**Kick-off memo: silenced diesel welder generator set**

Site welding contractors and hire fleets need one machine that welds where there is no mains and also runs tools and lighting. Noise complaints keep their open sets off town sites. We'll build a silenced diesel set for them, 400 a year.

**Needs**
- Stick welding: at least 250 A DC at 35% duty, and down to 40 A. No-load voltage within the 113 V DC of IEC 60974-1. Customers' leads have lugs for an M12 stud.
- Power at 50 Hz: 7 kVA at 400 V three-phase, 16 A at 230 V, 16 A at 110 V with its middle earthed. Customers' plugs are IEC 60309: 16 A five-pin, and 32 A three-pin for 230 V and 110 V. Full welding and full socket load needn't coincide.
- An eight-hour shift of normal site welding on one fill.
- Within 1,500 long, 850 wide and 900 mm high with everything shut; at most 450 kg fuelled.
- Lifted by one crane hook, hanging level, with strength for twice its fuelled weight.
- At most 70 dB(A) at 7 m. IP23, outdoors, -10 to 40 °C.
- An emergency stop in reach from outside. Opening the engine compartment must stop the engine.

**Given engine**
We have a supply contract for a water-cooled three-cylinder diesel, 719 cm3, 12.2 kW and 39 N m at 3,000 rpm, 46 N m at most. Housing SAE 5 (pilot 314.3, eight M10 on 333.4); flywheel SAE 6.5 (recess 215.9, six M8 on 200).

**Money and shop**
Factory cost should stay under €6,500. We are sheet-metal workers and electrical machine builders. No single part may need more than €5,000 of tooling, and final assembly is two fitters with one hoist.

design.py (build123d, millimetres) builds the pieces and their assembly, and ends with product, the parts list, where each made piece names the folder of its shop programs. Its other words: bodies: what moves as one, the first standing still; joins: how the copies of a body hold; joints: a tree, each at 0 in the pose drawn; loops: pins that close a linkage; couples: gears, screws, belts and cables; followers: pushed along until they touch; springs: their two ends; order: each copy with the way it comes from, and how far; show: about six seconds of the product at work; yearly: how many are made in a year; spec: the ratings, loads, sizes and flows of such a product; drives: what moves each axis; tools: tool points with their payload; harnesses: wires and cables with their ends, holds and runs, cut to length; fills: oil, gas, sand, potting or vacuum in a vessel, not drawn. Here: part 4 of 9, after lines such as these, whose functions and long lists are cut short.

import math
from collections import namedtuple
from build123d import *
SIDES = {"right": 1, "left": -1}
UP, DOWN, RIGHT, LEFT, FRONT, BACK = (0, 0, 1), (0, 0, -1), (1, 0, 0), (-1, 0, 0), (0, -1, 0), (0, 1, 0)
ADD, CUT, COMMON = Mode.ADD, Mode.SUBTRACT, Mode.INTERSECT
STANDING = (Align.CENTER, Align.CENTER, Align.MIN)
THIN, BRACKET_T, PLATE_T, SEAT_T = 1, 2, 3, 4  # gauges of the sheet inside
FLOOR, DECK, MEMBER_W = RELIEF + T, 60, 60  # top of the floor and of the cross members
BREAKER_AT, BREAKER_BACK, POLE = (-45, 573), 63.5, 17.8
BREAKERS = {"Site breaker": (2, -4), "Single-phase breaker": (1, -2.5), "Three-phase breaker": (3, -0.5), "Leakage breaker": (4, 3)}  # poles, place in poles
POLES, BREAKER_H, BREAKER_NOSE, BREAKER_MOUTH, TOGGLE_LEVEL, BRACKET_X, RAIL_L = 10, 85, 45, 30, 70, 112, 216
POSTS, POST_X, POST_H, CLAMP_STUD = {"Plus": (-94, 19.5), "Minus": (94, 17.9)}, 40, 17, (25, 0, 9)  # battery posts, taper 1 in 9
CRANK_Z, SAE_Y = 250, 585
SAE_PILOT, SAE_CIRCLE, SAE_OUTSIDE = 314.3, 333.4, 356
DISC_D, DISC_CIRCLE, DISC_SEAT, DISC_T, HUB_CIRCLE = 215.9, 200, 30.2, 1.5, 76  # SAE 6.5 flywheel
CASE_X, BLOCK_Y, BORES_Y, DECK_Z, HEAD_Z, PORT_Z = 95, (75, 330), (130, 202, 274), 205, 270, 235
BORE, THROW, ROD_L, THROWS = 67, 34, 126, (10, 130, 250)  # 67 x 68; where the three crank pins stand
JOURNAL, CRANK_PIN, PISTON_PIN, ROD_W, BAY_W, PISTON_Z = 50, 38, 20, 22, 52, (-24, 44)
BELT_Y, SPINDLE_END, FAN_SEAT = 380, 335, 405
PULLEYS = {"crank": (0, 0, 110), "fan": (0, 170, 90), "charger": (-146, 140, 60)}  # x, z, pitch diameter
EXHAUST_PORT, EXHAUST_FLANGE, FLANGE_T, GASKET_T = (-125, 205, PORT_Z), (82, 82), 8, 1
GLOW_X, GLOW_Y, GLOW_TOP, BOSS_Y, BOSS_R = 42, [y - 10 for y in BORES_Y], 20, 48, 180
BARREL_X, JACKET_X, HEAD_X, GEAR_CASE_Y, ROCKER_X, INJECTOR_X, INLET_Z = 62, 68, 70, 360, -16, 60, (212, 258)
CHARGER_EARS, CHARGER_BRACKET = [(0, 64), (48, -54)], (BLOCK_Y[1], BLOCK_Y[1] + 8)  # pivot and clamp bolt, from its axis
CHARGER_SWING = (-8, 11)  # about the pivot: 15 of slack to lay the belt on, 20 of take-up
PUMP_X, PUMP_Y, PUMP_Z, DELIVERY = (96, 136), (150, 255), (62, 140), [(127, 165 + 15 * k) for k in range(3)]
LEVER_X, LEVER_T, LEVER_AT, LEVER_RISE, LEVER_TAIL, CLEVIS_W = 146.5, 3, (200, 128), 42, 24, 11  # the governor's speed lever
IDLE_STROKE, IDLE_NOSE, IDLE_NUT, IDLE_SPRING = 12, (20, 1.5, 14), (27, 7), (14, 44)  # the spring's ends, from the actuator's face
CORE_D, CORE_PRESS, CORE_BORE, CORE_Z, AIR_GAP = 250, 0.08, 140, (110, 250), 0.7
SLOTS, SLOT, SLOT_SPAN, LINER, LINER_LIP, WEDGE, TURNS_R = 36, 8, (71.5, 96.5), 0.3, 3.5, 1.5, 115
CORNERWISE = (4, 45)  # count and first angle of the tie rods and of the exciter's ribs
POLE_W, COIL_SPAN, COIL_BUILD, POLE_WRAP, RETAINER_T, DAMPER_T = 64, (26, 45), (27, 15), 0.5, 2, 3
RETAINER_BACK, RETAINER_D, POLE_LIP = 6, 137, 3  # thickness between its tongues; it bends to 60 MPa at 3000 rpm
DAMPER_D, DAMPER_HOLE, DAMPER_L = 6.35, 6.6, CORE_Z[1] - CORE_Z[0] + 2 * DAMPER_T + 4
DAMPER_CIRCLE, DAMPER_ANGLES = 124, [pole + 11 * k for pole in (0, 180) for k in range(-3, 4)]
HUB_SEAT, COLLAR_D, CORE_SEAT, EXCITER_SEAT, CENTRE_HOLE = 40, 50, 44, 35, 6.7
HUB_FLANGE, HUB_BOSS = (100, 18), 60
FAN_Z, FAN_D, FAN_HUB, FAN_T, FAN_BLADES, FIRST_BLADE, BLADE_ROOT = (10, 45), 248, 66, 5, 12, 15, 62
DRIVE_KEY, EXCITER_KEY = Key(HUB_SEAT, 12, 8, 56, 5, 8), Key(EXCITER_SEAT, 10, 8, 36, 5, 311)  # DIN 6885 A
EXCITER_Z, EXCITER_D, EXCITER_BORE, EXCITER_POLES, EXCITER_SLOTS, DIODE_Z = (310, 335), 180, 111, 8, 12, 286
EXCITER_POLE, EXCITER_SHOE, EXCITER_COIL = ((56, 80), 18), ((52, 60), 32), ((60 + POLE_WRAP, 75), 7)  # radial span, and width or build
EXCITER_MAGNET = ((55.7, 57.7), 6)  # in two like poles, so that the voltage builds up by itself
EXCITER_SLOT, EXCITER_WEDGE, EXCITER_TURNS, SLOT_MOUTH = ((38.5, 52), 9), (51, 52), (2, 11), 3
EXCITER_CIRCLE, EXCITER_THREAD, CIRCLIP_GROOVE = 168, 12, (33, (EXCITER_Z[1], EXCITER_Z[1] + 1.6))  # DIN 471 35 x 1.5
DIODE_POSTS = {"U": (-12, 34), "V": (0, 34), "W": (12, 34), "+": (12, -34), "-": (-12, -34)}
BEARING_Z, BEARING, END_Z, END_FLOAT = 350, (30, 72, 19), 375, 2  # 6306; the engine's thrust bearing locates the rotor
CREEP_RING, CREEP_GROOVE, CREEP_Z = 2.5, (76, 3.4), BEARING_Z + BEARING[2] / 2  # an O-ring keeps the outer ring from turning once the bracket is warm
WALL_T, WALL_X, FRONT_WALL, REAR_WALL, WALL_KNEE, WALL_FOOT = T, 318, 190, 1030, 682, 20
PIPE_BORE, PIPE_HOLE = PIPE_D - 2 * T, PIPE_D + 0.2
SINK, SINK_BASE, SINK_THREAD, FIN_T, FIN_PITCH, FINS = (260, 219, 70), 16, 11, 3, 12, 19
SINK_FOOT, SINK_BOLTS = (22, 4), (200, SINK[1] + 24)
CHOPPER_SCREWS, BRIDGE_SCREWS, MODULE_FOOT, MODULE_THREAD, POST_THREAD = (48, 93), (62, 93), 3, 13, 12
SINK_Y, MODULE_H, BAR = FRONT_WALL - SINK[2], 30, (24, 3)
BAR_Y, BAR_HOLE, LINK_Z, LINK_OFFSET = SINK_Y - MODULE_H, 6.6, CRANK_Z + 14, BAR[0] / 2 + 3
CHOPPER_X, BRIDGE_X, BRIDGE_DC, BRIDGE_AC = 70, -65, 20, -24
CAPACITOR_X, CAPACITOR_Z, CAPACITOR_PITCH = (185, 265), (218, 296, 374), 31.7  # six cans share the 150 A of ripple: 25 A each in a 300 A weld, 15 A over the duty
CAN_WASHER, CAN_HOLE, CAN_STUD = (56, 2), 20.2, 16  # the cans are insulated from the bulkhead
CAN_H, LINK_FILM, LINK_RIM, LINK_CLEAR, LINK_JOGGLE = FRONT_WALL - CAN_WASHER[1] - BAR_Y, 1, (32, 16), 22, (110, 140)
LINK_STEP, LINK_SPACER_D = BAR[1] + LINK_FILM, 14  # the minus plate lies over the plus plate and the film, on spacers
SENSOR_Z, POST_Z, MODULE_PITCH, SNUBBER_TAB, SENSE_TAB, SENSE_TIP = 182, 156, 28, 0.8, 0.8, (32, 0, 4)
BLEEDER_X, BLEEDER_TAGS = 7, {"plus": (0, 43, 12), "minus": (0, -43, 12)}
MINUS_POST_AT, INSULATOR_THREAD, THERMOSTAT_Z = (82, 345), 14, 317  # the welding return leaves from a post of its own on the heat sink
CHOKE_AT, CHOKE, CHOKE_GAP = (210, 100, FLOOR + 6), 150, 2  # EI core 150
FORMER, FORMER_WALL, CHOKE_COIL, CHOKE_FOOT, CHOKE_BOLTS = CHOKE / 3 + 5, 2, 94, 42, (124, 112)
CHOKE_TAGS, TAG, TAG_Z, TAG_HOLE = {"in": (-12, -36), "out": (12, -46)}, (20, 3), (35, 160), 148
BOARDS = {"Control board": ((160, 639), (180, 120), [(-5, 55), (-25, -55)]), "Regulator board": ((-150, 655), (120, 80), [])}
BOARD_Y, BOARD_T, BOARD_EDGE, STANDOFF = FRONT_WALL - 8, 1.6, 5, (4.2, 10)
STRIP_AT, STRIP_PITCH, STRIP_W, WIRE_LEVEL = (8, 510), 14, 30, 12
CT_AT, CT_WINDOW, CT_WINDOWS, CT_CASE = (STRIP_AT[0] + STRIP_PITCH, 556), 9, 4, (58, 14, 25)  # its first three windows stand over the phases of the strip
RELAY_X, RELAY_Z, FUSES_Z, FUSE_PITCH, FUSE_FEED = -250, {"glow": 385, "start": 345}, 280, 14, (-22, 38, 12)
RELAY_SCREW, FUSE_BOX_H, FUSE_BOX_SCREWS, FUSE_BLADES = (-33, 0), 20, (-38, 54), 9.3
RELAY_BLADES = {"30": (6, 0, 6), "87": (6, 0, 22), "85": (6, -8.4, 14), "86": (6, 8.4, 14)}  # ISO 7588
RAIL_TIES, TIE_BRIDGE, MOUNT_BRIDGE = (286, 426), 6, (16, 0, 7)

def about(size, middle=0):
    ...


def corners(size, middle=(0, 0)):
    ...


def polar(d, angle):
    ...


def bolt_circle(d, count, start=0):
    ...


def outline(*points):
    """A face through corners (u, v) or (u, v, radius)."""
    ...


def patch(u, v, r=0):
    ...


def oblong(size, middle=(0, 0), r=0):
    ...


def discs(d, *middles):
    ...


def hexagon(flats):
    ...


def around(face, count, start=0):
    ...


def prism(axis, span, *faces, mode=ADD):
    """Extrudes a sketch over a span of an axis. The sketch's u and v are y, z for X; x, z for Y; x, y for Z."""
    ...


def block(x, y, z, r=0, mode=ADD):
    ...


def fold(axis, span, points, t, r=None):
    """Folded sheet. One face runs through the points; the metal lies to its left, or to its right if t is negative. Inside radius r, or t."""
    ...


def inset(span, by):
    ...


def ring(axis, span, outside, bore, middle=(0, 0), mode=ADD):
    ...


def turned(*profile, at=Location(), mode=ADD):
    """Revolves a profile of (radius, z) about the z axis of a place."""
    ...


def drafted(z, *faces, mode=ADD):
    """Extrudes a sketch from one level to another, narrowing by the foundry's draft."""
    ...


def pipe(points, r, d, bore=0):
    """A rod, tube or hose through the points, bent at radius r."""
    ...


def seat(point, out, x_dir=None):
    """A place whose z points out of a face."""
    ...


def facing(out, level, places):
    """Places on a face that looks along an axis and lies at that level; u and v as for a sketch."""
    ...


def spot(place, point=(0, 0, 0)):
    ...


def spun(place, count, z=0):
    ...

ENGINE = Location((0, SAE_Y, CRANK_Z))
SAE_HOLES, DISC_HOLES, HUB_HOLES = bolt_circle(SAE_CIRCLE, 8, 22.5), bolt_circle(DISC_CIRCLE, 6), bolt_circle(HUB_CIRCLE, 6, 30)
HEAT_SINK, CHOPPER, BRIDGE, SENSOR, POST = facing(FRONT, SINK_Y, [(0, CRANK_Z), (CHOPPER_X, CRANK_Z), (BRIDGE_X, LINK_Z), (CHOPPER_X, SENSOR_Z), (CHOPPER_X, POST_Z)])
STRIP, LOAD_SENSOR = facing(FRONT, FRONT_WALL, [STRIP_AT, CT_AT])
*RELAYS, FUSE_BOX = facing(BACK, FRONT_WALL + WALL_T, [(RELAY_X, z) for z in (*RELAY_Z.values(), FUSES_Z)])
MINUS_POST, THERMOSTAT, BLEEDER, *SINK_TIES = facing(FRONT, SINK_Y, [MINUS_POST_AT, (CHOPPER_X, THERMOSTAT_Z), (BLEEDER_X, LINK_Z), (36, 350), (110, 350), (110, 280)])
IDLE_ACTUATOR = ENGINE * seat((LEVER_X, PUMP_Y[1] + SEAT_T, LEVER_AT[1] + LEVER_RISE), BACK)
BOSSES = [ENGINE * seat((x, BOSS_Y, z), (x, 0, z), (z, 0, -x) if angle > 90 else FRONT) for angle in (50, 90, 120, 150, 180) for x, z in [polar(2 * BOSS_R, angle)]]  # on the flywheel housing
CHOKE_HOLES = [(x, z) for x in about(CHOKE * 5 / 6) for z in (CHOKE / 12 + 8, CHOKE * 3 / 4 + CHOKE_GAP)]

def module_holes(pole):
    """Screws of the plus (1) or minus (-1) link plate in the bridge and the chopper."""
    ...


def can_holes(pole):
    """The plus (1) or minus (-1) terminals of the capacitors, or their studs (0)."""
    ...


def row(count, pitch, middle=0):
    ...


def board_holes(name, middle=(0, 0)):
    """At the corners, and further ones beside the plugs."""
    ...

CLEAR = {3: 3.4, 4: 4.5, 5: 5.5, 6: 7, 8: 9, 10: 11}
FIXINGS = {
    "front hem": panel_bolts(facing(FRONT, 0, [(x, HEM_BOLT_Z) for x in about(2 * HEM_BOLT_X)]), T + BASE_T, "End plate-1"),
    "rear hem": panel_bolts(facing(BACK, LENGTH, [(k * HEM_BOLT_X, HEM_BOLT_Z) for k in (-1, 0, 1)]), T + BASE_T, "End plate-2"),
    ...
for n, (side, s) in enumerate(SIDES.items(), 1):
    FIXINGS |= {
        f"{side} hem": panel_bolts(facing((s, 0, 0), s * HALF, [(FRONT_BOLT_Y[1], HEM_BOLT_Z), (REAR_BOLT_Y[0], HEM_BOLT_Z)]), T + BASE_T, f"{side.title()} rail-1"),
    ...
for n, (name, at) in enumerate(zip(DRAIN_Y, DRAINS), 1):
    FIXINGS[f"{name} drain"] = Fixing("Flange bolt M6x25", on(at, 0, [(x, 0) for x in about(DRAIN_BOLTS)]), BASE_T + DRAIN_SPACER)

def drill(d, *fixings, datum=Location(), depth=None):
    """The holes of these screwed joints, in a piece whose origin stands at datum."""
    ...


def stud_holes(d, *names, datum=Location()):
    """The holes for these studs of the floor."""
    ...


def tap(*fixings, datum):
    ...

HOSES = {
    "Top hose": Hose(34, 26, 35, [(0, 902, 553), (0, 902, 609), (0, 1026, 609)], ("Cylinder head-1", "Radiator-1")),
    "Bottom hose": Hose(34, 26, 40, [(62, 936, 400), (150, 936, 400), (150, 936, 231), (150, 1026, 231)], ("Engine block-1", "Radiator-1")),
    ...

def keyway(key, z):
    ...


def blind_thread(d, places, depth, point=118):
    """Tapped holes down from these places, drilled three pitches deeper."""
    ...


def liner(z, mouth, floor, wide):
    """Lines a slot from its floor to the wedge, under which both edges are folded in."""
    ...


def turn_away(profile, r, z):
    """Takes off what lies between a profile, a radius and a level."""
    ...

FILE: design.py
HUB_Z = (2 * DISC_T - DISC_SEAT, 2 * DISC_T - DISC_SEAT + HUB_FLANGE[1], FAN_Z[0])
HUB_PROFILE = {"flange": [(HUB_FLANGE[0] / 2 - 1, HUB_Z[0]), (HUB_FLANGE[0] / 2, HUB_Z[0] + 1)],
               "boss": [(HUB_BOSS / 2 - 1, HUB_Z[2]), (HUB_BOSS / 2, HUB_Z[2] - 1), (HUB_BOSS / 2, HUB_Z[1], 2), (HUB_FLANGE[0] / 2 - 1, HUB_Z[1]), (HUB_FLANGE[0] / 2, HUB_Z[1] - 1)]}


def hub_bore(mouth, end):
    return [(HUB_SEAT / 2 + 1, mouth), (HUB_SEAT / 2, mouth - 1), (HUB_SEAT / 2, end)]


def make_drive_hub():
    with BuildPart() as hub:
        turned(*hub_bore(HUB_Z[2], HUB_Z[0]), *HUB_PROFILE["flange"], *HUB_PROFILE["boss"][::-1])
        keyway(DRIVE_KEY, HUB_Z[::2])
        prism("Z", HUB_Z[:2], *discs(10, *HUB_HOLES), mode=CUT)
    return hub.part


def make_drive_disc():
    with BuildPart() as disc:
        ring("Z", (0, DISC_T), DISC_D - 0.1, HUB_SEAT + 0.2)
        for d, holes in ((8.5, DISC_HOLES), (10.5, HUB_HOLES)):  # close to their screws
            with Locations(*holes):
                Hole(d / 2)
    return disc.part


def fan_casting():
    (low, high), r, hub = FAN_Z, FAN_D / 2, FAN_HUB / 2
    with BuildPart() as casting:
        turned((0, low - 2), (hub - 0.5, low - 2), (hub, low), (r + 2, low), (r + 1.8, low + FAN_T), (hub + 1, low + FAN_T, 6), (hub, high + 2), (0, high + 2))
        drafted((low + FAN_T, high), *around(patch((BLADE_ROOT, r - 4), about(FAN_T + 1), 2), FAN_BLADES, FIRST_BLADE))
        fillet([edge for edge in casting.edges().filter_by_position(Axis.Z, *about(0.1, low + FAN_T)) if 55 < (edge @ 0.5 - Vector(0, 0, low + FAN_T)).length < r], 3)  # roots of the blades
        drafted((low + FAN_T, low), *discs(20, *DISC_HOLES), mode=CUT)  # for the flywheel's screws and their key
    return casting.part


def make_alternator_fan():
    with BuildPart() as fan:
        add(fan_casting())
        prism("Z", FAN_Z, *discs(FAN_D), mode=COMMON)
        turn_away(hub_bore(*FAN_Z[::-1]), 0, FAN_Z[1] + 1)
        keyway(DRIVE_KEY, FAN_Z)
    return fan.part


def coil_flanks(lift=0):
    """Across the gap between the poles, over the sloping sides of both field coils."""
    half = [(x, POLE_W / 2 + build + lift) for x, build in zip((COIL_SPAN[0], COIL_SPAN[1] - POLE_WRAP), COIL_BUILD)]
    return half[::-1] + [(-x, y) for x, y in half]


def pole_plate(span, bore, lips):
    (x, y), (inner, top) = coil_flanks()[:2]
    slope = (top - y) / (x - inner)
    y += (LINER + RETAINER_T + 0.05) * math.hypot(1, slope)
    lip = [(COIL_SPAN[1], y - POLE_WRAP * slope), (x - POLE_LIP, y + POLE_LIP * slope), (x - POLE_LIP, CORE_BORE)] if lips else [(COIL_SPAN[1], CORE_BORE)]
    half = [(COIL_SPAN[1], POLE_W / 2), *lip]
    with BuildPart() as plate:
        with BuildSketch(Plane.XY.offset(span[0])):
            Circle(CORE_BORE / 2 - AIR_GAP)
            add(around(outline(*half, *[(-x, y) for x, y in half[::-1]]), 2), mode=CUT)
            Circle(bore / 2, mode=CUT)
            with Locations(*[polar(DAMPER_CIRCLE, a) for a in DAMPER_ANGLES]):
                Circle(DAMPER_HOLE / 2, mode=CUT)
        extrude(amount=span[1] - span[0])
    return plate.part


def make_rotor_core():
    return pole_plate(CORE_Z, CORE_SEAT, True)


def make_damper_plate():
    return pole_plate((0, DAMPER_T), CORE_SEAT + 0.5, False)


def make_damper_bar():
    with BuildPart() as bar:
        Cylinder(DAMPER_D / 2, DAMPER_L)
    return bar.part


POLE_BODY = (POLE_W, CORE_Z[1] - CORE_Z[0] + 2 * DAMPER_T)
COIL_X, COIL_EYE = (COIL_SPAN[0], COIL_SPAN[1] - POLE_WRAP), [size + 2 * POLE_WRAP for size in POLE_BODY]

def make_pole_insulation():  # glass tape round the pole and under its shoe
    with BuildPart() as wrap:
        prism("X", COIL_X, oblong(COIL_EYE, r=POLE_WRAP))
        prism("X", (COIL_X[1], COIL_SPAN[1]), oblong([size + 2 * COIL_BUILD[1] for size in POLE_BODY], r=COIL_BUILD[1]))
        prism("X", COIL_SPAN, oblong(POLE_BODY), mode=CUT)
    return wrap.part


def make_field_coil():
    with BuildPart() as coil:
        for x, build in zip(COIL_X, COIL_BUILD):
            with BuildSketch(Plane.YZ.offset(x)):
                RectangleRounded(*[size + 2 * build for size in POLE_BODY], build)
        loft(ruled=True)
        prism("X", COIL_X, oblong(COIL_EYE, r=POLE_WRAP), mode=CUT)
    return coil.part


def over_flank(x, lift):
    """The point at x that stands so far off the sloping side of a field coil."""
    (outer, low), (inner, top) = coil_flanks()[:2]
    slope = (top - low) / (outer - inner)
    return x, low + (outer - x) * slope + lift * math.hypot(1, slope)


def make_retainer_liner():
    with BuildPart() as paper:
        fold("Z", inset(CORE_Z, -DAMPER_T), coil_flanks(), -LINER)
    return paper.part


def retainer_section():
    """A bridge over both coil sides, with a tongue under the lip of each pole shoe."""
    (outer, low), (inner, top) = coil_flanks()[:2]
    tip, shoulder, back = outer - 0.1, outer - POLE_LIP - 0.5, top + LINER + RETAINER_BACK
    knee = (inner + LINER * math.tan(math.atan2(top - low, outer - inner) / 2), top + LINER)
    half = [knee, over_flank(tip, LINER), over_flank(tip, LINER + RETAINER_T), (*over_flank(shoulder, LINER + RETAINER_T), 0.5), (shoulder, back)]
    with BuildSketch(mode=Mode.PRIVATE) as section:
        add(outline(*half, *[(-x, *rest) for x, *rest in half[::-1]]))
        Circle(RETAINER_D / 2, mode=COMMON)
    return section.face()


def make_coil_retainer():  # slides under the lips of the pole shoes, and holds the coil sides in at speed
    section = retainer_section()
    with BuildPart() as retainer:
        prism("Z", CORE_Z, section)
    return retainer.part


def make_exciter_rotor_core():
    with BuildPart() as core:
        ring("Z", EXCITER_Z, EXCITER_BORE - 1, EXCITER_SEAT)
        keyway(EXCITER_KEY, EXCITER_Z)
        prism("Z", EXCITER_Z, *around(patch(EXCITER_SLOT[0], about(EXCITER_SLOT[1])), EXCITER_SLOTS), mode=CUT)
        prism("Z", EXCITER_Z, *around(patch((EXCITER_SLOT[0][1] - 2, (EXCITER_BORE + 1) / 2), about(SLOT_MOUTH)), EXCITER_SLOTS), mode=CUT)
    return core.part


EXCITER_LINED = inset(EXCITER_Z, -EXCITER_TURNS[0])


def make_exciter_liner():
    return liner(EXCITER_LINED, EXCITER_WEDGE[0], EXCITER_SLOT[0][0], EXCITER_SLOT[1])


def make_exciter_wedge():
    with BuildPart() as wedge:
        block(EXCITER_WEDGE, about(EXCITER_SLOT[1] - 0.1), EXCITER_LINED)
    return wedge.part


def make_exciter_rotor_winding():
    span, bore = inset((EXCITER_SLOT[0][0], EXCITER_WEDGE[0]), LINER), 58
    with BuildPart() as winding:
        prism("Z", EXCITER_LINED, *around(patch(span, about(EXCITER_SLOT[1] - 2 * LINER), LINER), EXCITER_SLOTS))
        for z in zip(EXCITER_LINED, inset(EXCITER_Z, -EXCITER_TURNS[1])):  # end turns
            ring("Z", z, 2 * EXCITER_WEDGE[0], bore)
    return winding.part


def make_exciter_stator_core():
    with BuildPart() as core:
        with BuildSketch(Plane.XY.offset(EXCITER_Z[0])):
            Circle((EXCITER_D - 0.1) / 2)
            Circle(EXCITER_D / 2 - 12, mode=CUT)
            for (inner, outer), wide in (EXCITER_POLE, EXCITER_SHOE):
                with PolarLocations((inner + outer) / 2, EXCITER_POLES):
                    Rectangle(outer - inner, wide)
            Circle(EXCITER_BORE / 2, mode=CUT)
            Rectangle(2 * EXCITER_MAGNET[0][1], EXCITER_MAGNET[1] + 0.2, mode=CUT)
            with PolarLocations(EXCITER_CIRCLE / 2, *CORNERWISE):
                Circle(CLEAR[5] / 2, mode=CUT)
        extrude(amount=EXCITER_Z[1] - EXCITER_Z[0])
    return core.part


def make_exciter_magnet():
    with BuildPart() as magnet:
        block(EXCITER_MAGNET[0], about(EXCITER_MAGNET[1]), EXCITER_Z)
    return magnet.part


EXCITER_BODY = (EXCITER_POLE[1], EXCITER_Z[1] - EXCITER_Z[0])


def round_exciter_pole(build):
    return oblong([size + 2 * build for size in EXCITER_BODY], r=build)


def make_exciter_pole_insulation():  # glass tape round the pole and behind its shoe
    (inner, outer), build = EXCITER_COIL
    with BuildPart() as wrap:
        prism("X", (inner, outer + 2), round_exciter_pole(POLE_WRAP) - oblong(EXCITER_BODY))
        prism("X", (inner - POLE_WRAP, inner), round_exciter_pole(POLE_WRAP + build) - oblong(EXCITER_BODY))
    return wrap.part


def make_exciter_coil():
    span, build = EXCITER_COIL
    with BuildPart() as coil:
        prism("X", span, round_exciter_pole(POLE_WRAP + build) - round_exciter_pole(POLE_WRAP))
    return coil.part


def make_rotating_rectifier():
    with BuildPart() as rectifier:
        turned((EXCITER_SEAT / 2, DIODE_Z), (48, DIODE_Z), (48, DIODE_Z + 5), (25, DIODE_Z + 5), (25, EXCITER_Z[0]), (EXCITER_SEAT / 2, EXCITER_Z[0]))
        prism("Z", (DIODE_Z + 5, DIODE_Z + 11), *discs(13, *bolt_circle(76, 6)))
        prism("Z", (DIODE_Z - 8, DIODE_Z), *discs(4, *DIODE_POSTS.values()))
        keyway(EXCITER_KEY, (DIODE_Z, EXCITER_Z[0]))
    return rectifier.part


def make_bearing_inner_ring():
    with BuildPart() as race:
        ring("Z", (0, BEARING[2]), 43.4, BEARING[0])
    return race.part


def make_bearing_outer_ring():
    with BuildPart() as race:
        ring("Z", (0, BEARING[2]), BEARING[1], 43.5)
    return race.part


def make_bearing_o_ring():
    with BuildPart() as o_ring:
        Torus((BEARING[1] + CREEP_RING) / 2, CREEP_RING / 2)
    return o_ring.part


# Welding circuit

SINK_STUDS = [*[(6, at) for at in (POST, MINUS_POST, *SINK_TIES)], (4, THERMOSTAT)]


def sink_section():
    _, high, deep = SINK
    fins = [patch(about(FIN_T, y), (-deep, -SINK_BASE)) for y in row(FINS, FIN_PITCH)]
    feet = [patch(sorted((s * high / 2, s * (high / 2 + SINK_FOOT[0]))), (-deep, SINK_FOOT[1] - deep)) for s in (-1, 1)]
    return patch(about(high), (-SINK_BASE, 0)) + fins + feet


def make_heat_sink():
    with BuildPart() as sink:
        prism("X", about(SINK[0]), sink_section())
        drill(CLEAR[6], "heat sink", datum=HEAT_SINK)
        for d, at in sink_threads():
            blind_thread(d, [Location(at)], SINK_THREAD, 140)
    return sink.part


def sink_threads():
    seats = [(6, at) for at in FIXINGS["modules"].seats] + [(4, at) for at in FIXINGS["sensor"].seats + FIXINGS["bleeder"].seats] + SINK_STUDS
    return [(d, tuple(spot(HEAT_SINK.inverse() * at)[:2])) for d, at in seats]


LINK_FIELD = (inset(CAPACITOR_X, -LINK_RIM[0]), inset(CAPACITOR_Z[::2], -LINK_RIM[1]))


def link_face(pole, *arm):
    """A plate over all the capacitors, clear of their other pole, with a tongue over chopper and bridge."""
    (left, right), (low, high), tip = *LINK_FIELD, BRIDGE_X + BRIDGE_DC - BAR[0] / 2
    under, over = about(BAR[0], LINK_Z + pole * LINK_OFFSET)
    plate = outline(*[(x, z, 3) for x, z in ((tip, under), (left, under), (left, low), (right, low), (right, high), (left, high), *arm, (left, over), (tip, over))])
    return plate - discs(BAR_HOLE, *module_holes(pole), *can_holes(pole)) - discs(LINK_CLEAR, *can_holes(-pole))


def make_plus_link_bar():
    with BuildPart() as bar:
        prism("Y", (-BAR[1], 0), link_face(1))
    return bar.part


def make_minus_link_bar():
    root, tip, (under, over) = LINK_FIELD[0][0], MINUS_POST_AT[0] - BAR[0] / 2, about(BAR[0], MINUS_POST_AT[1])
    with BuildPart() as bar:
        fold("Z", LINK_FIELD[1], [(BRIDGE_X, 0), (LINK_JOGGLE[0], 0), (LINK_JOGGLE[1], -LINK_STEP), (WALL_X, -LINK_STEP)], -BAR[1])
        prism("Y", (-LINK_STEP - BAR[1], 0), link_face(-1, (root, over), (tip, over), (tip, under), (root, under)), mode=COMMON)
        drill(BAR_HOLE, "minus post", datum=Location((0, BAR_Y, 0)))
    return bar.part


def make_link_film():  # stands 3 past the copper all round
    with BuildPart() as film:
        prism("Y", (-LINK_STEP, -BAR[1]), patch(*[inset(span, -3) for span in LINK_FIELD], 3) - discs(LINK_CLEAR - 6, *can_holes(1), *can_holes(-1)))
    return film.part


def make_output_bar():
    ends = (POST_Z - CRANK_Z - BAR[0] / 2, 9 - MODULE_PITCH)
    with BuildPart() as bar:
        block(about(BAR[0]), ends, (MODULE_H, MODULE_H + BAR[1]), 3)
        drill(BAR_HOLE, "output bar", datum=CHOPPER)
    return bar.part


def power_module(size, holes, terminals):
    with BuildPart() as module:
        prism("Z", (0, MODULE_FOOT), oblong(size, r=3) - discs(6.4, *corners(holes)))
        prism("Z", (MODULE_FOOT, MODULE_H - 3), oblong((size[0] - 1, holes[1] - 14), r=2))
        prism("Z", (MODULE_H - 3, MODULE_H), *[oblong((22, 15), at) for at in terminals])
        prism("Z", (MODULE_H - MODULE_THREAD, MODULE_H), *discs(6, *terminals), mode=CUT)
    return module.part


CHOPPER_TERMINALS = [(0, y) for y in row(3, MODULE_PITCH)]  # output, minus, plus
BRIDGE_TERMINALS = [(BRIDGE_DC, y) for y in about(MODULE_PITCH)] + [(BRIDGE_AC, y) for y in row(3, MODULE_PITCH)]


GATE_TABS = {"G": (-3, 47, 25), "E": (3, 47, 25)}


def make_chopper_module():
    with BuildPart() as module:
        add(power_module((61.4, 106.4), CHOPPER_SCREWS, CHOPPER_TERMINALS))
        block(about(28), (38, 52), (3, 22), 1)
        prism("Z", (22, 29), *[oblong((0.5, 2.8), at[:2]) for at in GATE_TABS.values()])
    return module.part


def make_bridge_module():
    return power_module((80, 110), BRIDGE_SCREWS, BRIDGE_TERMINALS)


def make_capacitor():
    terminals = [(x, 0) for x in about(CAPACITOR_PITCH)]
    with BuildPart() as can:
        turned((0, -CAN_STUD), (6, -CAN_STUD), (6, 0), (38, 0, 2), (38, CAN_H - 5, 2), (0, CAN_H - 5))
        prism("Z", (CAN_H - 5, CAN_H), *discs(16, *terminals))
        prism("Z", (CAN_H - POST_THREAD, CAN_H), *discs(6, *terminals), mode=CUT)
    return can.part


def make_can_washer():
    d, t = CAN_WASHER
    with BuildPart() as washer:
        ring("Z", (-t, 0), d, 12.3)
        ring("Z", (0.1 - t - WALL_T, -t), CAN_HOLE - 0.2, 12.3)
    return washer.part


def make_can_nut():
    with BuildPart() as nut:
        prism("Z", (0, 3), *discs(30))
        prism("Z", (0, CAN_STUD + 1), hexagon(19))
        prism("Z", (0, CAN_STUD - 2), *discs(12), mode=CUT)
    return nut.part


def make_sense_resistor():  # right on the bar, so that no more than 15 mA can enter the thin wire that senses the arc
    tip, _, level = SENSE_TIP
    with BuildPart() as resistor:
        prism("Z", (0, SENSE_TAB), discs(12)[0] + patch((0, 14), about(5)) - discs(6.4))
        block((10, 14), about(4), (0, level))
        prism("X", (10, tip), *discs(6, (0, level)))
    return resistor.part


def make_snubber():  # takes the spike of the link bars when the chopper turns off
    with BuildPart() as capacitor:
        block((-37, -12), about(MODULE_PITCH + 15), (SNUBBER_TAB, 29), 2)
        for y in about(MODULE_PITCH):
            prism("Z", (0, SNUBBER_TAB), patch((-20, 7), about(14, y), 3) - discs(BAR_HOLE, (0, y)))
    return capacitor.part


def make_current_sensor():
    with BuildPart() as sensor:
        prism("Y", about(16), outline((-37, 0), (37, 0), (37, 4), (24, 4), (24, 48, 8), (-24, 48, 8), (-24, 4), (-37, 4)) - oblong((BAR[0] + 2, BAR[1] + 3), (0, MODULE_H + BAR[1] / 2)))
        block((18, 24), about(6.2), about(10.3, 30), mode=CUT)  # socket, JST XH 3
        drill(CLEAR[4], "sensor", datum=SENSOR)
    return sensor.part


def make_bleeder():  # empties the capacitors in a minute
    with BuildPart() as resistor:
        block(about(47.5), about(65), (0, 3.5))
        prism("Y", about(65), patch(about(27), (0, 24), 2) - [oblong((2, 5), (x, 24)) for x in row(5, 4.5)])
        prism("Y", about(2 * BLEEDER_TAGS["plus"][1]), *discs(3, (0, 12)))
        drill(CLEAR[4], "bleeder", datum=BLEEDER)
    return resistor.part


def make_thermostat():
    with BuildPart() as disc:
        turned((0, -6), (2, -6), (2, 0), (8, 0), (8, 12, 1), (0, 12))
        prism("Z", (0, 3), hexagon(17))
        prism("Z", (9.6, 10.4), *[patch((4, 18), about(4.8, y)) for y in about(8)])
    return disc.part


def make_bar_insulator():
    with BuildPart() as post:
        turned((0, -8), (3, -8), (3, 0), (11, 0), (11, MODULE_H), (3, MODULE_H), (3, MODULE_H - INSULATOR_THREAD), (0, MODULE_H - INSULATOR_THREAD))
        prism("Z", (8, 18), hexagon(26))
    return post.part


def make_choke_core():
    with BuildPart() as core:
        prism("Y", about(CHOKE / 3), patch(about(CHOKE), (0, CHOKE * 2 / 3)) - [patch(about(CHOKE / 6, x), (CHOKE / 6, CHOKE)) for x in about(CHOKE / 2)] - discs(CLEAR[6], *CHOKE_HOLES))
    return core.part


def make_choke_yoke():
    with BuildPart() as yoke:
        prism("Y", about(CHOKE / 3), patch(about(CHOKE), about(CHOKE / 6, CHOKE * 3 / 4 + CHOKE_GAP)) - discs(CLEAR[6], *CHOKE_HOLES))
    return yoke.part


def make_choke_spacer():
    with BuildPart() as spacer:
        Box(CHOKE, CHOKE / 3, CHOKE_GAP, align=STANDING)
    return spacer.part


def make_choke_former():
    with BuildPart() as former:
        prism("Z", (CHOKE / 6, CHOKE * 2 / 3), oblong((FORMER, FORMER), r=3) - oblong([FORMER - 2 * FORMER_WALL] * 2, r=3 - FORMER_WALL))
    return former.part


def make_choke_coil():  # 16 turns of 60 x 1 strip
    with BuildPart() as coil:
        prism("Z", inset((CHOKE / 6, CHOKE * 2 / 3), 5), oblong((CHOKE_COIL, CHOKE_COIL), r=23) - oblong((FORMER, FORMER), r=3))
        prism("Z", TAG_Z, *[patch(about(TAG[0], x), (y, y + TAG[1])) for x, y in CHOKE_TAGS.values()], mode=CUT)
    return coil.part


def make_choke_tag():  # TIG welded across an end of the strip
    with BuildPart() as tag:
        prism("Y", (0, TAG[1]), patch(about(TAG[0]), TAG_Z, 3) - discs(BAR_HOLE, (0, TAG_HOLE)))
    return tag.part


def make_choke_frame():
    y, low = CHOKE / 6, FLOOR - CHOKE_AT[2]
    with BuildPart() as frame:
        fold("X", about(CHOKE), [(y, CHOKE * 5 / 6 + CHOKE_GAP), (y, low), (y + CHOKE_FOOT, low)], BRACKET_T)
        prism("Y", (y, y + BRACKET_T), patch(about(CHOKE * 2 / 3), (CHOKE / 6 - 1, CHOKE), 3), *discs(CLEAR[6], *CHOKE_HOLES), mode=CUT)
        stud_holes(CLEAR[6], "choke", datum=Location(CHOKE_AT))
    return frame.part


def bare_board(name, *pegs):
    with BuildPart() as board:
        prism("Z", (0, BOARD_T), oblong(BOARDS[name][1]) - discs(3.2, *board_holes(name), *pegs))
    return board.part


def make_control_board():
    peg_pitch, peg_y = 29.4, -53.4  # of the Mini-Fit header
    return bare_board("Control board", *[(x, peg_y) for x in about(peg_pitch)])


def make_regulator_board():
    return bare_board("Regulator board")


# Electrical fittings, bought

def make_terminal_strip():
    poles = row(4, STRIP_PITCH)
    with BuildPart() as strip:
        block(about(4 * STRIP_PITCH), about(STRIP_W), (0, 24), 2)
        block(about(4 * STRIP_PITCH + 24), about(14), (0, 6), 3)
        for y in about(STRIP_W):
            prism("Y", about(20, y), *discs(6, *[(x, WIRE_LEVEL) for x in poles]), mode=CUT)
        prism("Z", (19, 24), *discs(7, *[(x, y) for x in poles for y in about(16)]), mode=CUT)  # wells of the screws
        drill(CLEAR[4], "strip", datum=STRIP)
    return strip.part


def make_load_sensor():  # L1, L2, L3 and one 110 V lead each pass a core of their own, so that any load on any socket calls up full speed
    long, wide, high = CT_CASE
    with BuildPart() as case:
        block(about(long + 24), about(wide), (0, 6), 3)
        prism("Y", about(wide), patch(about(long), (0, high), 4))
        prism("Y", about(wide), *discs(CT_WINDOW, *[(x, WIRE_LEVEL) for x in row(CT_WINDOWS, STRIP_PITCH)]), mode=CUT)
        drill(CLEAR[4], "strip", datum=LOAD_SENSOR)
    return case.part


def make_relay():
    with BuildPart() as relay:
        block((-25, 0), about(28), (0, 28), 2)
        prism("Z", (0, 2), patch((-41, -20), about(16), 4) - discs(CLEAR[5], RELAY_SCREW))
        prism("X", (0, 11), *[oblong((0.8, 6.3) if y else (6.3, 0.8), (y, z)) for _, y, z in RELAY_BLADES.values()])
    return relay.part


def make_fuse_box():
    (x, y, top), ways = FUSE_FEED, row(4, FUSE_PITCH)
    with BuildPart() as box:
        block((2 * x, 0), about(60), (0, FUSE_BOX_H), 3)
        block(about(16, x), (-46, 62), (0, 2), 4)
        block(about(14, x), (28, y + 8), (0, top), 2)  # common feed
        prism("X", (0, 11), *[oblong((6.3, 0.8), (v, WIRE_LEVEL)) for v in ways])
        prism("Z", (FUSE_BOX_H - 7, FUSE_BOX_H), *[oblong((5.4, 0.6), (u, v)) for u in about(FUSE_BLADES, x) for v in ways], mode=CUT)
        drill(CLEAR[5], "relays", datum=FUSE_BOX)
        tap("fuse feed", datum=FUSE_BOX)
    return box.part


def make_fuse():
    with BuildPart() as fuse:  # ISO 8820-3 type C
        block(about(19), about(5), (0, 12.3), 1)
        prism("Z", (-6.5, 0), *[oblong((5.2, 0.64), (x, 0)) for x in about(FUSE_BLADES)])
    return fuse.part


def make_tie_mount():
    x, _, top = MOUNT_BRIDGE
    with BuildPart() as mount:
        prism("Z", (0, 3), patch((-8, x + 6), about(14), 4) - discs(6.4))
        prism("X", about(TIE_BRIDGE, x), patch(about(12), (3, top)) - patch(about(6), (3, 5)))
    return mount.part


def post_profile(d):
    return [(0, 0), (d / 2, 0), (d / 2 - POST_H / 18, POST_H), (0, POST_H)]


def make_post_clamp(pole):
    x, _, top = CLAMP_STUD
    with BuildPart() as clamp:
        prism("Z", (2, 15), discs(28)[0] + patch((-24, 0), about(12)))
        block((0, x + 10), about(18), (2, top), 4)
        prism("Z", (top, top + 12), *discs(8, (x, 0)))
        block((-24, 0), about(2), (2, 15), mode=CUT)
        prism("Y", about(20), *discs(6, (-18, 8.5)))  # pinch bolt
        prism("Y", (6, 11), hexagon(10).translate((-18, 8.5)))
        turned(*post_profile(POSTS[pole][1]), mode=CUT)
    return clamp.part


def make_post_cover():  # open only where the two cables leave the stud
    with BuildPart() as cover:
        block((-28, 40), about(34), (1, 28), 4)
        block((-26, 38), about(30), (1, 26), 2, mode=CUT)
        block((13, 36), about(34), (1, 26), mode=CUT)
        prism("Z", (10, 26), discs(32)[0] - discs(27.8) - patch((-20, -10), about(32)))
    return cover.part


def make_comb():
    """Leads from the leakage breaker into the breakers of the blue and the red socket: pins L3, and L1, L2, L3 twice."""
    low, pins = -BREAKER_H / 2, row(POLES, POLE)[BREAKERS["Site breaker"][0]:-1]
    with BuildPart() as comb:
        block(inset((pins[0], pins[-1]), -POLE / 2), (low - 17, low), about(22, BREAKER_MOUTH), 1)
        prism("Z", about(1.5, BREAKER_MOUTH), *[patch(about(4, x), (low, low + 8)) for x in pins])
    return comb.part


# Engine, bought complete, and its idle actuator

def spigot(hose, end, datum, root=6, passage=0):
    """The tail under one end (0 or -1) of a hose, on a unit that stands at datum, and its passage into the unit."""
    way, bore = HOSES[hose].way[::1 if end == 0 else -1], HOSES[hose].bore
    start, out = Vector(way[0]) - datum.position, (Vector(way[1]) - Vector(way[0])).normalized()
    pipe([start - out * root, start + out * 17], 0, bore, bore * 0.8)
    if passage:
        with Locations(Plane(start, z_dir=-out)):
            Cylinder(bore * 0.4, passage, align=STANDING, mode=CUT)


def bolt_heads(d, places):
    """Heads and nuts of a bought unit's own fasteners."""
    flats, high, _ = FLANGE_HEAD[d]
    with BuildSketch(*places) as sketch:
        add(hexagon(flats))
    extrude(sketch.sketch, amount=0.8 * high)


def oval_flange(d, ear, ears, middle=(0, 0)):
    """A flange of diameter d round a port, with an ear round each bolt."""
    with BuildSketch(mode=Mode.PRIVATE) as flange:
        add(discs(d, middle))
        for at in ears:
            SlotCenterPoint((Vector(middle) + Vector(at)) / 2, at, ear)
    return flange.face()


def make_engine_block():
    fan_z, bores, bay = PULLEYS["fan"][1], [(0, y) for y in BORES_Y], [(70, -60), (70, 48, 20), (37, 80)]
    with BuildPart() as casting:
        turned((0, 66), (SAE_PILOT / 2, 66), (SAE_PILOT / 2, 0), (SAE_OUTSIDE / 2, 0), (SAE_OUTSIDE / 2, 26), (165, 26), (165, BLOCK_Y[0], 8), (0, BLOCK_Y[0]), at=seat((0, 0, 0), BACK))  # SAE 5 housing
        half = [(CASE_X, -60), (CASE_X, 65, 20), (BARREL_X, 100, 20), (BARREL_X, DECK_Z)]
        prism("Y", BLOCK_Y, outline(*half, *[(-p[0], *p[1:]) for p in half[::-1]]))
        prism("Z", (110, DECK_Z), *[oblong((2 * JACKET_X, 62), (0, y), 24) for y in BORES_Y])  # water jackets
        block(about(2 * HEAD_X), (88, 312), (DECK_Z - 10, DECK_Z), 10)  # deck
        for s in SIDES.values():
            prism("X", (s * (CASE_X - 5), s * CASE_X), *[patch(y, (-48, 50), 6) for y in ((84, 108), (132, 156))], mode=CUT)  # panels between the ribs
            prism("Z", (-58, -52), outline(*[(s * CASE_X, BLOCK_Y[0]), (s * 140, BLOCK_Y[0]), (s * CASE_X, 150)][::s]))  # gusset of the housing
        bolt_heads(10, facing(BACK, BLOCK_Y[0], [polar(288, angle) for angle in (0, 55, 125, 215, 325)]))
        prism("Y", (BLOCK_Y[1], GEAR_CASE_Y), outline((-70, -60, 20), (105, -60, 20), (105, 115, 35), (-70, 115, 35)))
        bolt_heads(6, facing(BACK, GEAR_CASE_Y, [(-58, -46), (-60, 20), (-56, 88), (15, 105), (90, 92), (95, 20), (92, -46)]))
        prism("Y", (BLOCK_Y[1], 342), patch((-45, 45), (120, DECK_Z), 12))  # water pump
        turned((0, 342), (34, 342), (34, 366, 8), (0, 366), at=seat((0, 0, fan_z), BACK))
        bolt_heads(6, facing(BACK, 342, [(-35, 130), (-35, 195), (35, 195), (22, 128)]))
        prism("X", (15, 58), *discs(32, (351, 150)))
        spigot("Bottom hose", 0, ENGINE)
        for at in BOSSES:
            turned((0, -20), (12, -20), (12, 0), (0, 0), at=ENGINE.inverse() * at)
        prism("Y", (60, GEAR_CASE_Y), *discs(JOURNAL + 0.1), mode=CUT)
        for y in BORES_Y:  # crank bays between the main bearings
            prism("Y", about(BAY_W, y), outline(*bay, *[(-p[0], *p[1:]) for p in bay[::-1]]), mode=CUT)
        prism("Z", (60, DECK_Z), *discs(BORE + 0.1, *bores), mode=CUT)
        prism("Z", (115, DECK_Z), *(patch(about(100), (98, 306), 12) - discs(BORE + 12, *bores)).faces(), mode=CUT)  # coolant round the bores
        prism("Y", (SPINDLE_END, 367), *discs(16.1, (0, fan_z)), mode=CUT)
        tap("adaptor", "engine feet", "engine earth", "block ties", datum=ENGINE)
    return casting.part


def pulley_rim(name):
    """Profile of a rim with one Z groove, along the belt's axis."""
    r = PULLEYS[name][2] / 2 + 2.5
    root = 5 - 9 * math.tan(math.radians(20))
    return [(r, BELT_Y - 8), (r, BELT_Y - 5), (r - 9, BELT_Y - root), (r - 9, BELT_Y + root), (r, BELT_Y + 5), (r, BELT_Y + 8)]


def make_crankshaft():
    r, reach = JOURNAL / 2, THROW + JOURNAL / 2
    web = outline((-reach, -reach), (0, -r - 4), (reach - 1, -r, 20), (reach - 1, r, 20), (0, r + 4), (-reach, reach)) & discs(2 * reach - 1)[0]  # with its counterweight
    with BuildPart() as crank:  # with flywheel and pulley
        turned((0, 45), (58, 45), (58, DISC_SEAT), (DISC_D / 2, DISC_SEAT), (DISC_D / 2, 22), (138, 22), (138, 62), (35, 62), (35, 65.9), (r, 65.9), (r, GEAR_CASE_Y + 0.1), (32, GEAR_CASE_Y + 0.1),
               (32, BELT_Y - 8), *pulley_rim("crank"), (0, BELT_Y + 8), at=seat((0, 0, 0), BACK))
        for y, angle in zip(BORES_Y, THROWS):
            prism("Y", about(BAY_W - 1, y), web.rotate(Axis.Z, angle))
            prism("Y", about(ROD_W + 0.2, y), discs(2 * reach + 2)[0] - discs(CRANK_PIN, polar(2 * THROW, angle)), mode=CUT)
        prism("Y", (BELT_Y + 8, BELT_Y + 18), hexagon(27))
        tap("flywheel", datum=ENGINE)
    return crank.part


def make_connecting_rod():
    big, small = CRANK_PIN + 12, PISTON_PIN + 9
    with BuildPart() as rod:
        prism("Z", about(ROD_W), *discs(big), *discs(small, (ROD_L, 0)), oblong((26, big + 10), r=3))  # eyes, and the bosses of the cap's bolts
        prism("Z", about(14), outline((0, -13), (ROD_L, -8), (ROD_L, 8), (0, 13)))
        for s in SIDES.values():  # H section
            prism("Z", (2 * s, 7 * s), patch((big / 2 + 4, ROD_L - small / 2 - 4), about(10), 4), mode=CUT)
        prism("Z", about(ROD_W), *discs(CRANK_PIN + 0.1), *discs(PISTON_PIN + 0.1, (ROD_L, 0)), mode=CUT)
    return rod.part


def make_piston():
    (skirt, crown), r = PISTON_Z, BORE / 2
    with BuildPart() as piston:  # with its pin
        turned((r - 3, skirt), (r, skirt), (r, crown), (0, crown), (0, crown - 10), (r - 9, crown - 10, 5), (r - 9, 20), (r - 3, 14))
        for z in row(3, 6, crown - 14):  # ring grooves
            ring("Z", about(2, z), BORE + 1, BORE - 2, mode=CUT)
        for s in SIDES.values():
            prism("Y", (s * (ROD_W / 2 + 0.1), s * (r - 4)), *discs(PISTON_PIN + 10))
        prism("Y", about(BORE - 5), *discs(PISTON_PIN))
    return piston.part


def make_fan_pulley():
    with BuildPart() as pulley:
        turned((0, SPINDLE_END + 0.1), (8, SPINDLE_END + 0.1), (8, BELT_Y - 8), *pulley_rim("fan"), (26, BELT_Y + 8), (26, FAN_SEAT), (0, FAN_SEAT))
    return pulley.part


def make_cooling_fan():
    blade, count, twist = outline((40, -16), (138, -34, 14), (143, 30, 16), (40, 16)), 7, 28
    web, middle, rim = FAN_SEAT + 4, FAN_SEAT + 15, FAN_SEAT + 31
    with BuildPart() as fan:
        with BuildSketch(*[at * Location((0, 0, 0), (twist, 0, 0)) for at in spun(Location(), count, middle)]) as blades:
            add(blade)
        extrude(blades.sketch, amount=1.25, both=True)
        turned((0, FAN_SEAT), (48, FAN_SEAT), (48, rim, 2), (0, rim))
        prism("Z", (web, rim), *discs(88), mode=CUT)
        bolt_heads(6, facing(UP, web, bolt_circle(38, 4)))
    return fan.part


CHARGER_STUD, CHARGER_TAB, STARTER_STUD, STARTER_TAB = (-20, -15, 249), (10, 25, 250), (-22, -56, 99), (1, -58, 100)


def make_charging_alternator():
    front, back = CHARGER_BRACKET
    with BuildPart() as case:
        turned((0, 255), (50, 255, 10), (50, 292), (48, 292), (48, 312), (50, 312), (50, 358, 6), (20, 362), (20, 368), (7.55, 368), (7.55, SPINDLE_END), (0, SPINDLE_END))
        for z in ((268, 286), (318, 334)):  # air slots in the two end shields
            prism("Z", z, *around(patch((44, 52), about(7)), 12), mode=CUT)
        prism("Z", (back, back + 12), oval_flange(60, 20, CHARGER_EARS) - discs(40))
        prism("Z", (front, back), *discs(8, *CHARGER_EARS))
        bolt_heads(8, facing(DOWN, front, CHARGER_EARS))
        bolt_heads(5, facing(DOWN, 255, bolt_circle(68, 3, 20)))
        turned((0, 6), (7, 6), (7, 0), (3, 0), (3, -10), (0, -10), at=Location(CHARGER_STUD))
        prism("Z", (245, 255), oblong((6.3, 0.8), CHARGER_TAB[:2]))
    return case.part


def make_charger_bracket():
    """The charging alternator swings about the lower bolt to tension the belt; the upper one clamps it in a slot."""
    x, z, _ = PULLEYS["charger"]
    pivot, clamp = [Vector(x + u, z - v) for u, v in CHARGER_EARS]
    low, top, turns = pivot.Y - 12, clamp.Y + 18, (CHARGER_SWING[0], 0, CHARGER_SWING[1])
    slot, axes = [[pivot + (at - pivot).rotate(Axis.Z, turn) for turn in turns] for at in (clamp, Vector(x, z))]
    with BuildSketch() as plate:
        add(outline((x - 14, low, 5), (-71, low), (-71, 116), (-46, 116, 4), (-46, DECK_Z - 1, 4), (-74, DECK_Z - 1), (-82, top, 4), (x + 12, top, 8), (x + 12, z), (x - 14, z)))
        add(discs(104, *[(at.X, at.Y) for at in axes]) + discs(8.2, (pivot.X, pivot.Y)), mode=CUT)
        SlotArc(Edge.make_three_point_arc(*slot), CLEAR[8], mode=CUT)
    with BuildPart() as bracket:
        prism("Y", CHARGER_BRACKET, plate.face())
        bolt_heads(8, facing(BACK, CHARGER_BRACKET[1], [(-55, 135), (-55, 185)]))
    return bracket.part


def make_charging_pulley():
    with BuildPart() as pulley:
        turned((0, SPINDLE_END + 0.1), (7.5, SPINDLE_END + 0.1), (7.5, BELT_Y - 8), *pulley_rim("charger"), (0, BELT_Y + 8))
        prism("Z", (BELT_Y + 8, BELT_Y + 16), hexagon(22))
    return pulley.part


def make_fan_belt():
    wheels = [(Vector(x, BELT_Y, z), d / 2) for x, z, d in PULLEYS.values()]
    normals = []  # of the three straight runs, outward
    for (a, ra), (b, rb) in zip(wheels, wheels[1:] + wheels[:1]):
        along, sine = (b - a).normalized(), (ra - rb) / (b - a).length
        normals.append(along * sine + Vector(along.Z, 0, -along.X) * math.sqrt(1 - sine**2))
    low = 5 - 6 * math.tan(math.radians(20))
    with BuildPart() as belt:
        with BuildLine() as pitch_line:
            for k, out in enumerate(normals):
                (a, ra), (b, rb), following = wheels[k], wheels[(k + 1) % 3], normals[(k + 1) % 3]
                Line(a + out * ra, b + out * rb)
                ThreePointArc(b + out * rb, b + (out + following).normalized() * rb, b + following * rb)
        with BuildSketch(Plane(wheels[0][0] + normals[0] * wheels[0][1], x_dir=normals[0], z_dir=normals[0].cross(Vector(BACK)))):
            Polygon((2.5, -5), (2.5, 5), (-3.5, low), (-3.5, -low), align=None)
        sweep(path=pitch_line.wire())
    return belt.part

def make_cylinder_head():
    outlet = (0, HOSES["Top hose"].way[0][1] - SAE_Y)
    outlet_bolts = [(outlet[0] + 22 * s, outlet[1] - 17) for s in SIDES.values()]
    with BuildPart() as head:
        block(about(2 * HEAD_X), (88, 338), (DECK_Z, HEAD_Z), 10)
        prism("Y", (88, 91), *discs(24, (20, 238)), mode=CUT)  # core plug
        turned((0, HEAD_Z), (20, HEAD_Z), (20, 300, 6), (0, 300), at=Location(outlet))  # thermostat housing
        prism("Z", (HEAD_Z, HEAD_Z + 7), oval_flange(42, 14, outlet_bolts, outlet))
        bolt_heads(6, facing(UP, HEAD_Z + 7, outlet_bolts))
        spigot("Top hose", 0, ENGINE)
        eye = outline((-18, 0), (18, 0), (18, 84, 17), (-18, 84, 17)) - discs(20, (0, 66))  # for the sling
        for x, y in ((0, 91), (-50, 300)):
            prism("Y", about(5, y), eye.translate((x, HEAD_Z)))
        prism("Z", (HEAD_Z - 44, HEAD_Z), *discs(10, *[(GLOW_X, y) for y in GLOW_Y]), mode=CUT)
    return head.part


def make_rocker_cover():
    top, filler, breather = 318, (ROCKER_X, 136), (ROCKER_X, HOSES["Breather hose"].way[0][1] - SAE_Y)
    with BuildPart() as cover:
        block(about(86, ROCKER_X), (97, 286), (HEAD_Z, top), 14)
        fillet(cover.edges().group_by(Axis.Z)[-1], 8)
        block(about(92, ROCKER_X), (94, 289), (HEAD_Z, HEAD_Z + 5), 17)
        bolt_heads(6, facing(UP, top, [(ROCKER_X, y) for y in (111, 208, 270)]))
        prism("Z", (top, top + 8), *discs(28, filler))
        prism("Z", (top + 8, top + 20), (discs(36)[0] - discs(10, *bolt_circle(42, 8))).translate(filler))  # oil filler cap
        turned((0, top), (19, top), (19, top + 20, 4), (0, top + 20), at=Location(breather))  # breather valve
        spigot("Breather hose", 0, ENGINE)
    return cover.part


def make_oil_pan():
    with BuildPart() as pan:
        block(about(156), (92, 318), (-150, -66), 18)
        fillet(pan.edges().group_by(Axis.Z)[0], 6)
        block(about(2 * CASE_X), (80, BLOCK_Y[1]), (-66, -60), 10)
        bolt_heads(6, facing(DOWN, -66, [(x, y) for x in about(174) for y in row(5, 54, sum(BLOCK_Y) / 2)]))
        prism("X", (78, 87), hexagon(17).translate((115, -135)))  # drain union
        block(about(152), (94, 316), (-147, -60), 16, mode=CUT)
        spigot("Oil drain hose", 0, ENGINE, passage=15)
    return pan.part


def make_inlet_manifold():
    low, high = INLET_Z
    with BuildPart() as manifold:
        prism("Y", (105, 308), outline((HEAD_X, low), (120, low, 14), (120, high, 4), (HEAD_X, high)))
        bolt_heads(6, facing(RIGHT, 120, [(y, PORT_Z + 4) for y in (115, 150, 240, 296)]))
        prism("Y", (109, 304), patch((HEAD_X, 116), (low + 14, high - 4)), mode=CUT)
        spigot("Air hose", -1, ENGINE, passage=10)
        spigot("Breather hose", -1, ENGINE, passage=10)
        tap("manifold ties", datum=ENGINE)
    return manifold.part


def make_exhaust_manifold():
    x, y, z = EXHAUST_PORT
    with BuildPart() as manifold:
        for bore in BORES_Y:
            studs = [(bore + 12 * s, z + 24 * s) for s in SIDES.values()]
            prism("X", (-HEAD_X - 8, -HEAD_X), oval_flange(40, 14, studs, (bore, z)))
            bolt_heads(6, facing(LEFT, -HEAD_X - 8, studs))
            prism("X", (-97, -HEAD_X), *discs(32, (bore, z)))
        turned((0, 106), (20, 106, 14), (20, 298, 14), (0, 298), at=seat((-100, 0, z), BACK))
        prism("X", (x + GASKET_T, x + 18), oblong(EXHAUST_FLANGE, (y, z), 12))
        prism("X", (x, x + 30), *discs(PIPE_BORE, (y, z)), mode=CUT)
        prism("Y", (114, 290), *discs(30, (-100, z)), mode=CUT)
        prism("X", (-100, -HEAD_X), *discs(24, *[(bore, z) for bore in BORES_Y]), mode=CUT)
        tap("exhaust flange", datum=ENGINE)
    return manifold.part


def make_injection_pump():
    face, top, (pivot_y, pivot_z) = PUMP_X[1], PUMP_Z[1], LEVER_AT
    with BuildPart() as pump:  # with governor, feed pump, pipes and injectors
        block((CASE_X, 103), (158, 212), (24, PUMP_Z[0]))
        turned((0, 103), (17, 103), (17, 125, 4), (0, 125), at=seat((0, 185, 40), RIGHT))
        bolt_heads(5, facing(RIGHT, 103, [(y, 40) for y in about(44, 185)]))
        block(PUMP_X, PUMP_Y, PUMP_Z, 8)
        prism("X", (face, face + 3), oblong((84, 26), (sum(PUMP_Y) / 2, 80), 5))  # cover of the governor
        bolt_heads(5, facing(RIGHT, face + 3, corners((72, 14), (sum(PUMP_Y) / 2, 80))))
        for holder, bore in zip(DELIVERY, BORES_Y):
            injector = (INJECTOR_X, bore + 12)
            prism("Z", (top, top + 20), hexagon(14).translate(holder))
            prism("Z", (HEAD_Z, HEAD_Z + 9), hexagon(17).translate(injector))
            prism("Z", (HEAD_Z, 308), *discs(16, injector))
            bolt_heads(8, facing(UP, 308, [injector]))
            pipe([(*holder, top), (*holder, 285), (*injector, 285)], 12, 6)
        pipe([(INJECTOR_X, y + 12, 303) for y in BORES_Y[::2]], 0, 6)  # leak-off rail
        for s in SIDES.values():  # stop screws for full speed and for idle, each in a lug and with a lock nut
            stop = (LEVER_X, pivot_z - LEVER_TAIL)
            prism("Y", (pivot_y + 12 * s, pivot_y + 19 * s), patch((face, face + 17), about(12, stop[1])))
            prism("Y", (pivot_y + 7.45 * s, pivot_y + 28 * s), *discs(5, stop))
            bolt_heads(5, facing((0, s, 0), pivot_y + 19 * s, [stop]))
        prism("X", (face - 20, face), *discs(10.1, LEVER_AT), mode=CUT)
        prism("X", (face - 24.2, face - 20), *discs(16, LEVER_AT), mode=CUT)
        spigot("Feed hose", -1, ENGINE)
        spigot("Return hose", 0, ENGINE, 17)
        tap("actuator bracket", datum=ENGINE)
    return pump.part


def make_speed_lever():
    arm, face = math.hypot(LEVER_RISE, IDLE_STROKE / 2), PUMP_X[1] - LEVER_X
    with BuildPart() as lever:
        prism("Z", about(LEVER_T), outline((-LEVER_TAIL, -3), (0, -9, 30), (arm + 7, -6, 5), (arm + 7, 6, 5), (0, 9, 30), (-LEVER_TAIL, 3)) + discs(8, (-LEVER_TAIL, 0)))
        prism("Z", about(LEVER_T), oblong((8, 5.1), (arm, 0), 2.5), mode=CUT)
        turned((0, face - 24.1), (7.5, face - 24.1), (7.5, face - 20.1), (5, face - 20.1), (5, face + 0.1), (8, face + 0.1), (8, 0), (0, 0))  # shaft
        bolt_heads(6, facing(UP, LEVER_T / 2, [(0, 0)]))
    return lever.part


def make_actuator_bracket():
    (x, _, low), (_, _, high) = [spot(ENGINE.inverse() * at) for at in FIXINGS["actuator bracket"].seats]
    u, _, v = spot(ENGINE.inverse() * IDLE_ACTUATOR)
    with BuildPart() as bracket:
        prism("Y", (PUMP_Y[1], PUMP_Y[1] + SEAT_T), outline((x - 12, low - 12, 6), (x + 12, low - 12, 6), (u + 20, v - 20, 18), (u + 20, v + 20, 18), (u - 20, v + 20, 18), (x - 12, high + 12, 6)))
        prism("Y", (PUMP_Y[1], PUMP_Y[1] + SEAT_T), *discs(IDLE_NOSE[0] + 0.5, (u, v)), mode=CUT)
        drill(CLEAR[6], "actuator bracket", datum=ENGINE)
    return bracket.part


def canister(d, length):
    with BuildPart() as can:
        turned((0, 0), (d / 2, 0), (d / 2, length, d / 8), (0, length))
    return can.part


def make_oil_filter():
    with BuildPart() as can:
        add(canister(66, 72))
        ring("Z", (2, 7), 69, 60)  # rolled seam
        prism("Z", (56, 72), *around(patch((32, 36), about(16)), 14), mode=CUT)  # flats for the wrench
    return can.part


COIL_TABS = {"+": (24, 0, 35), "-": (24, 0, 45)}
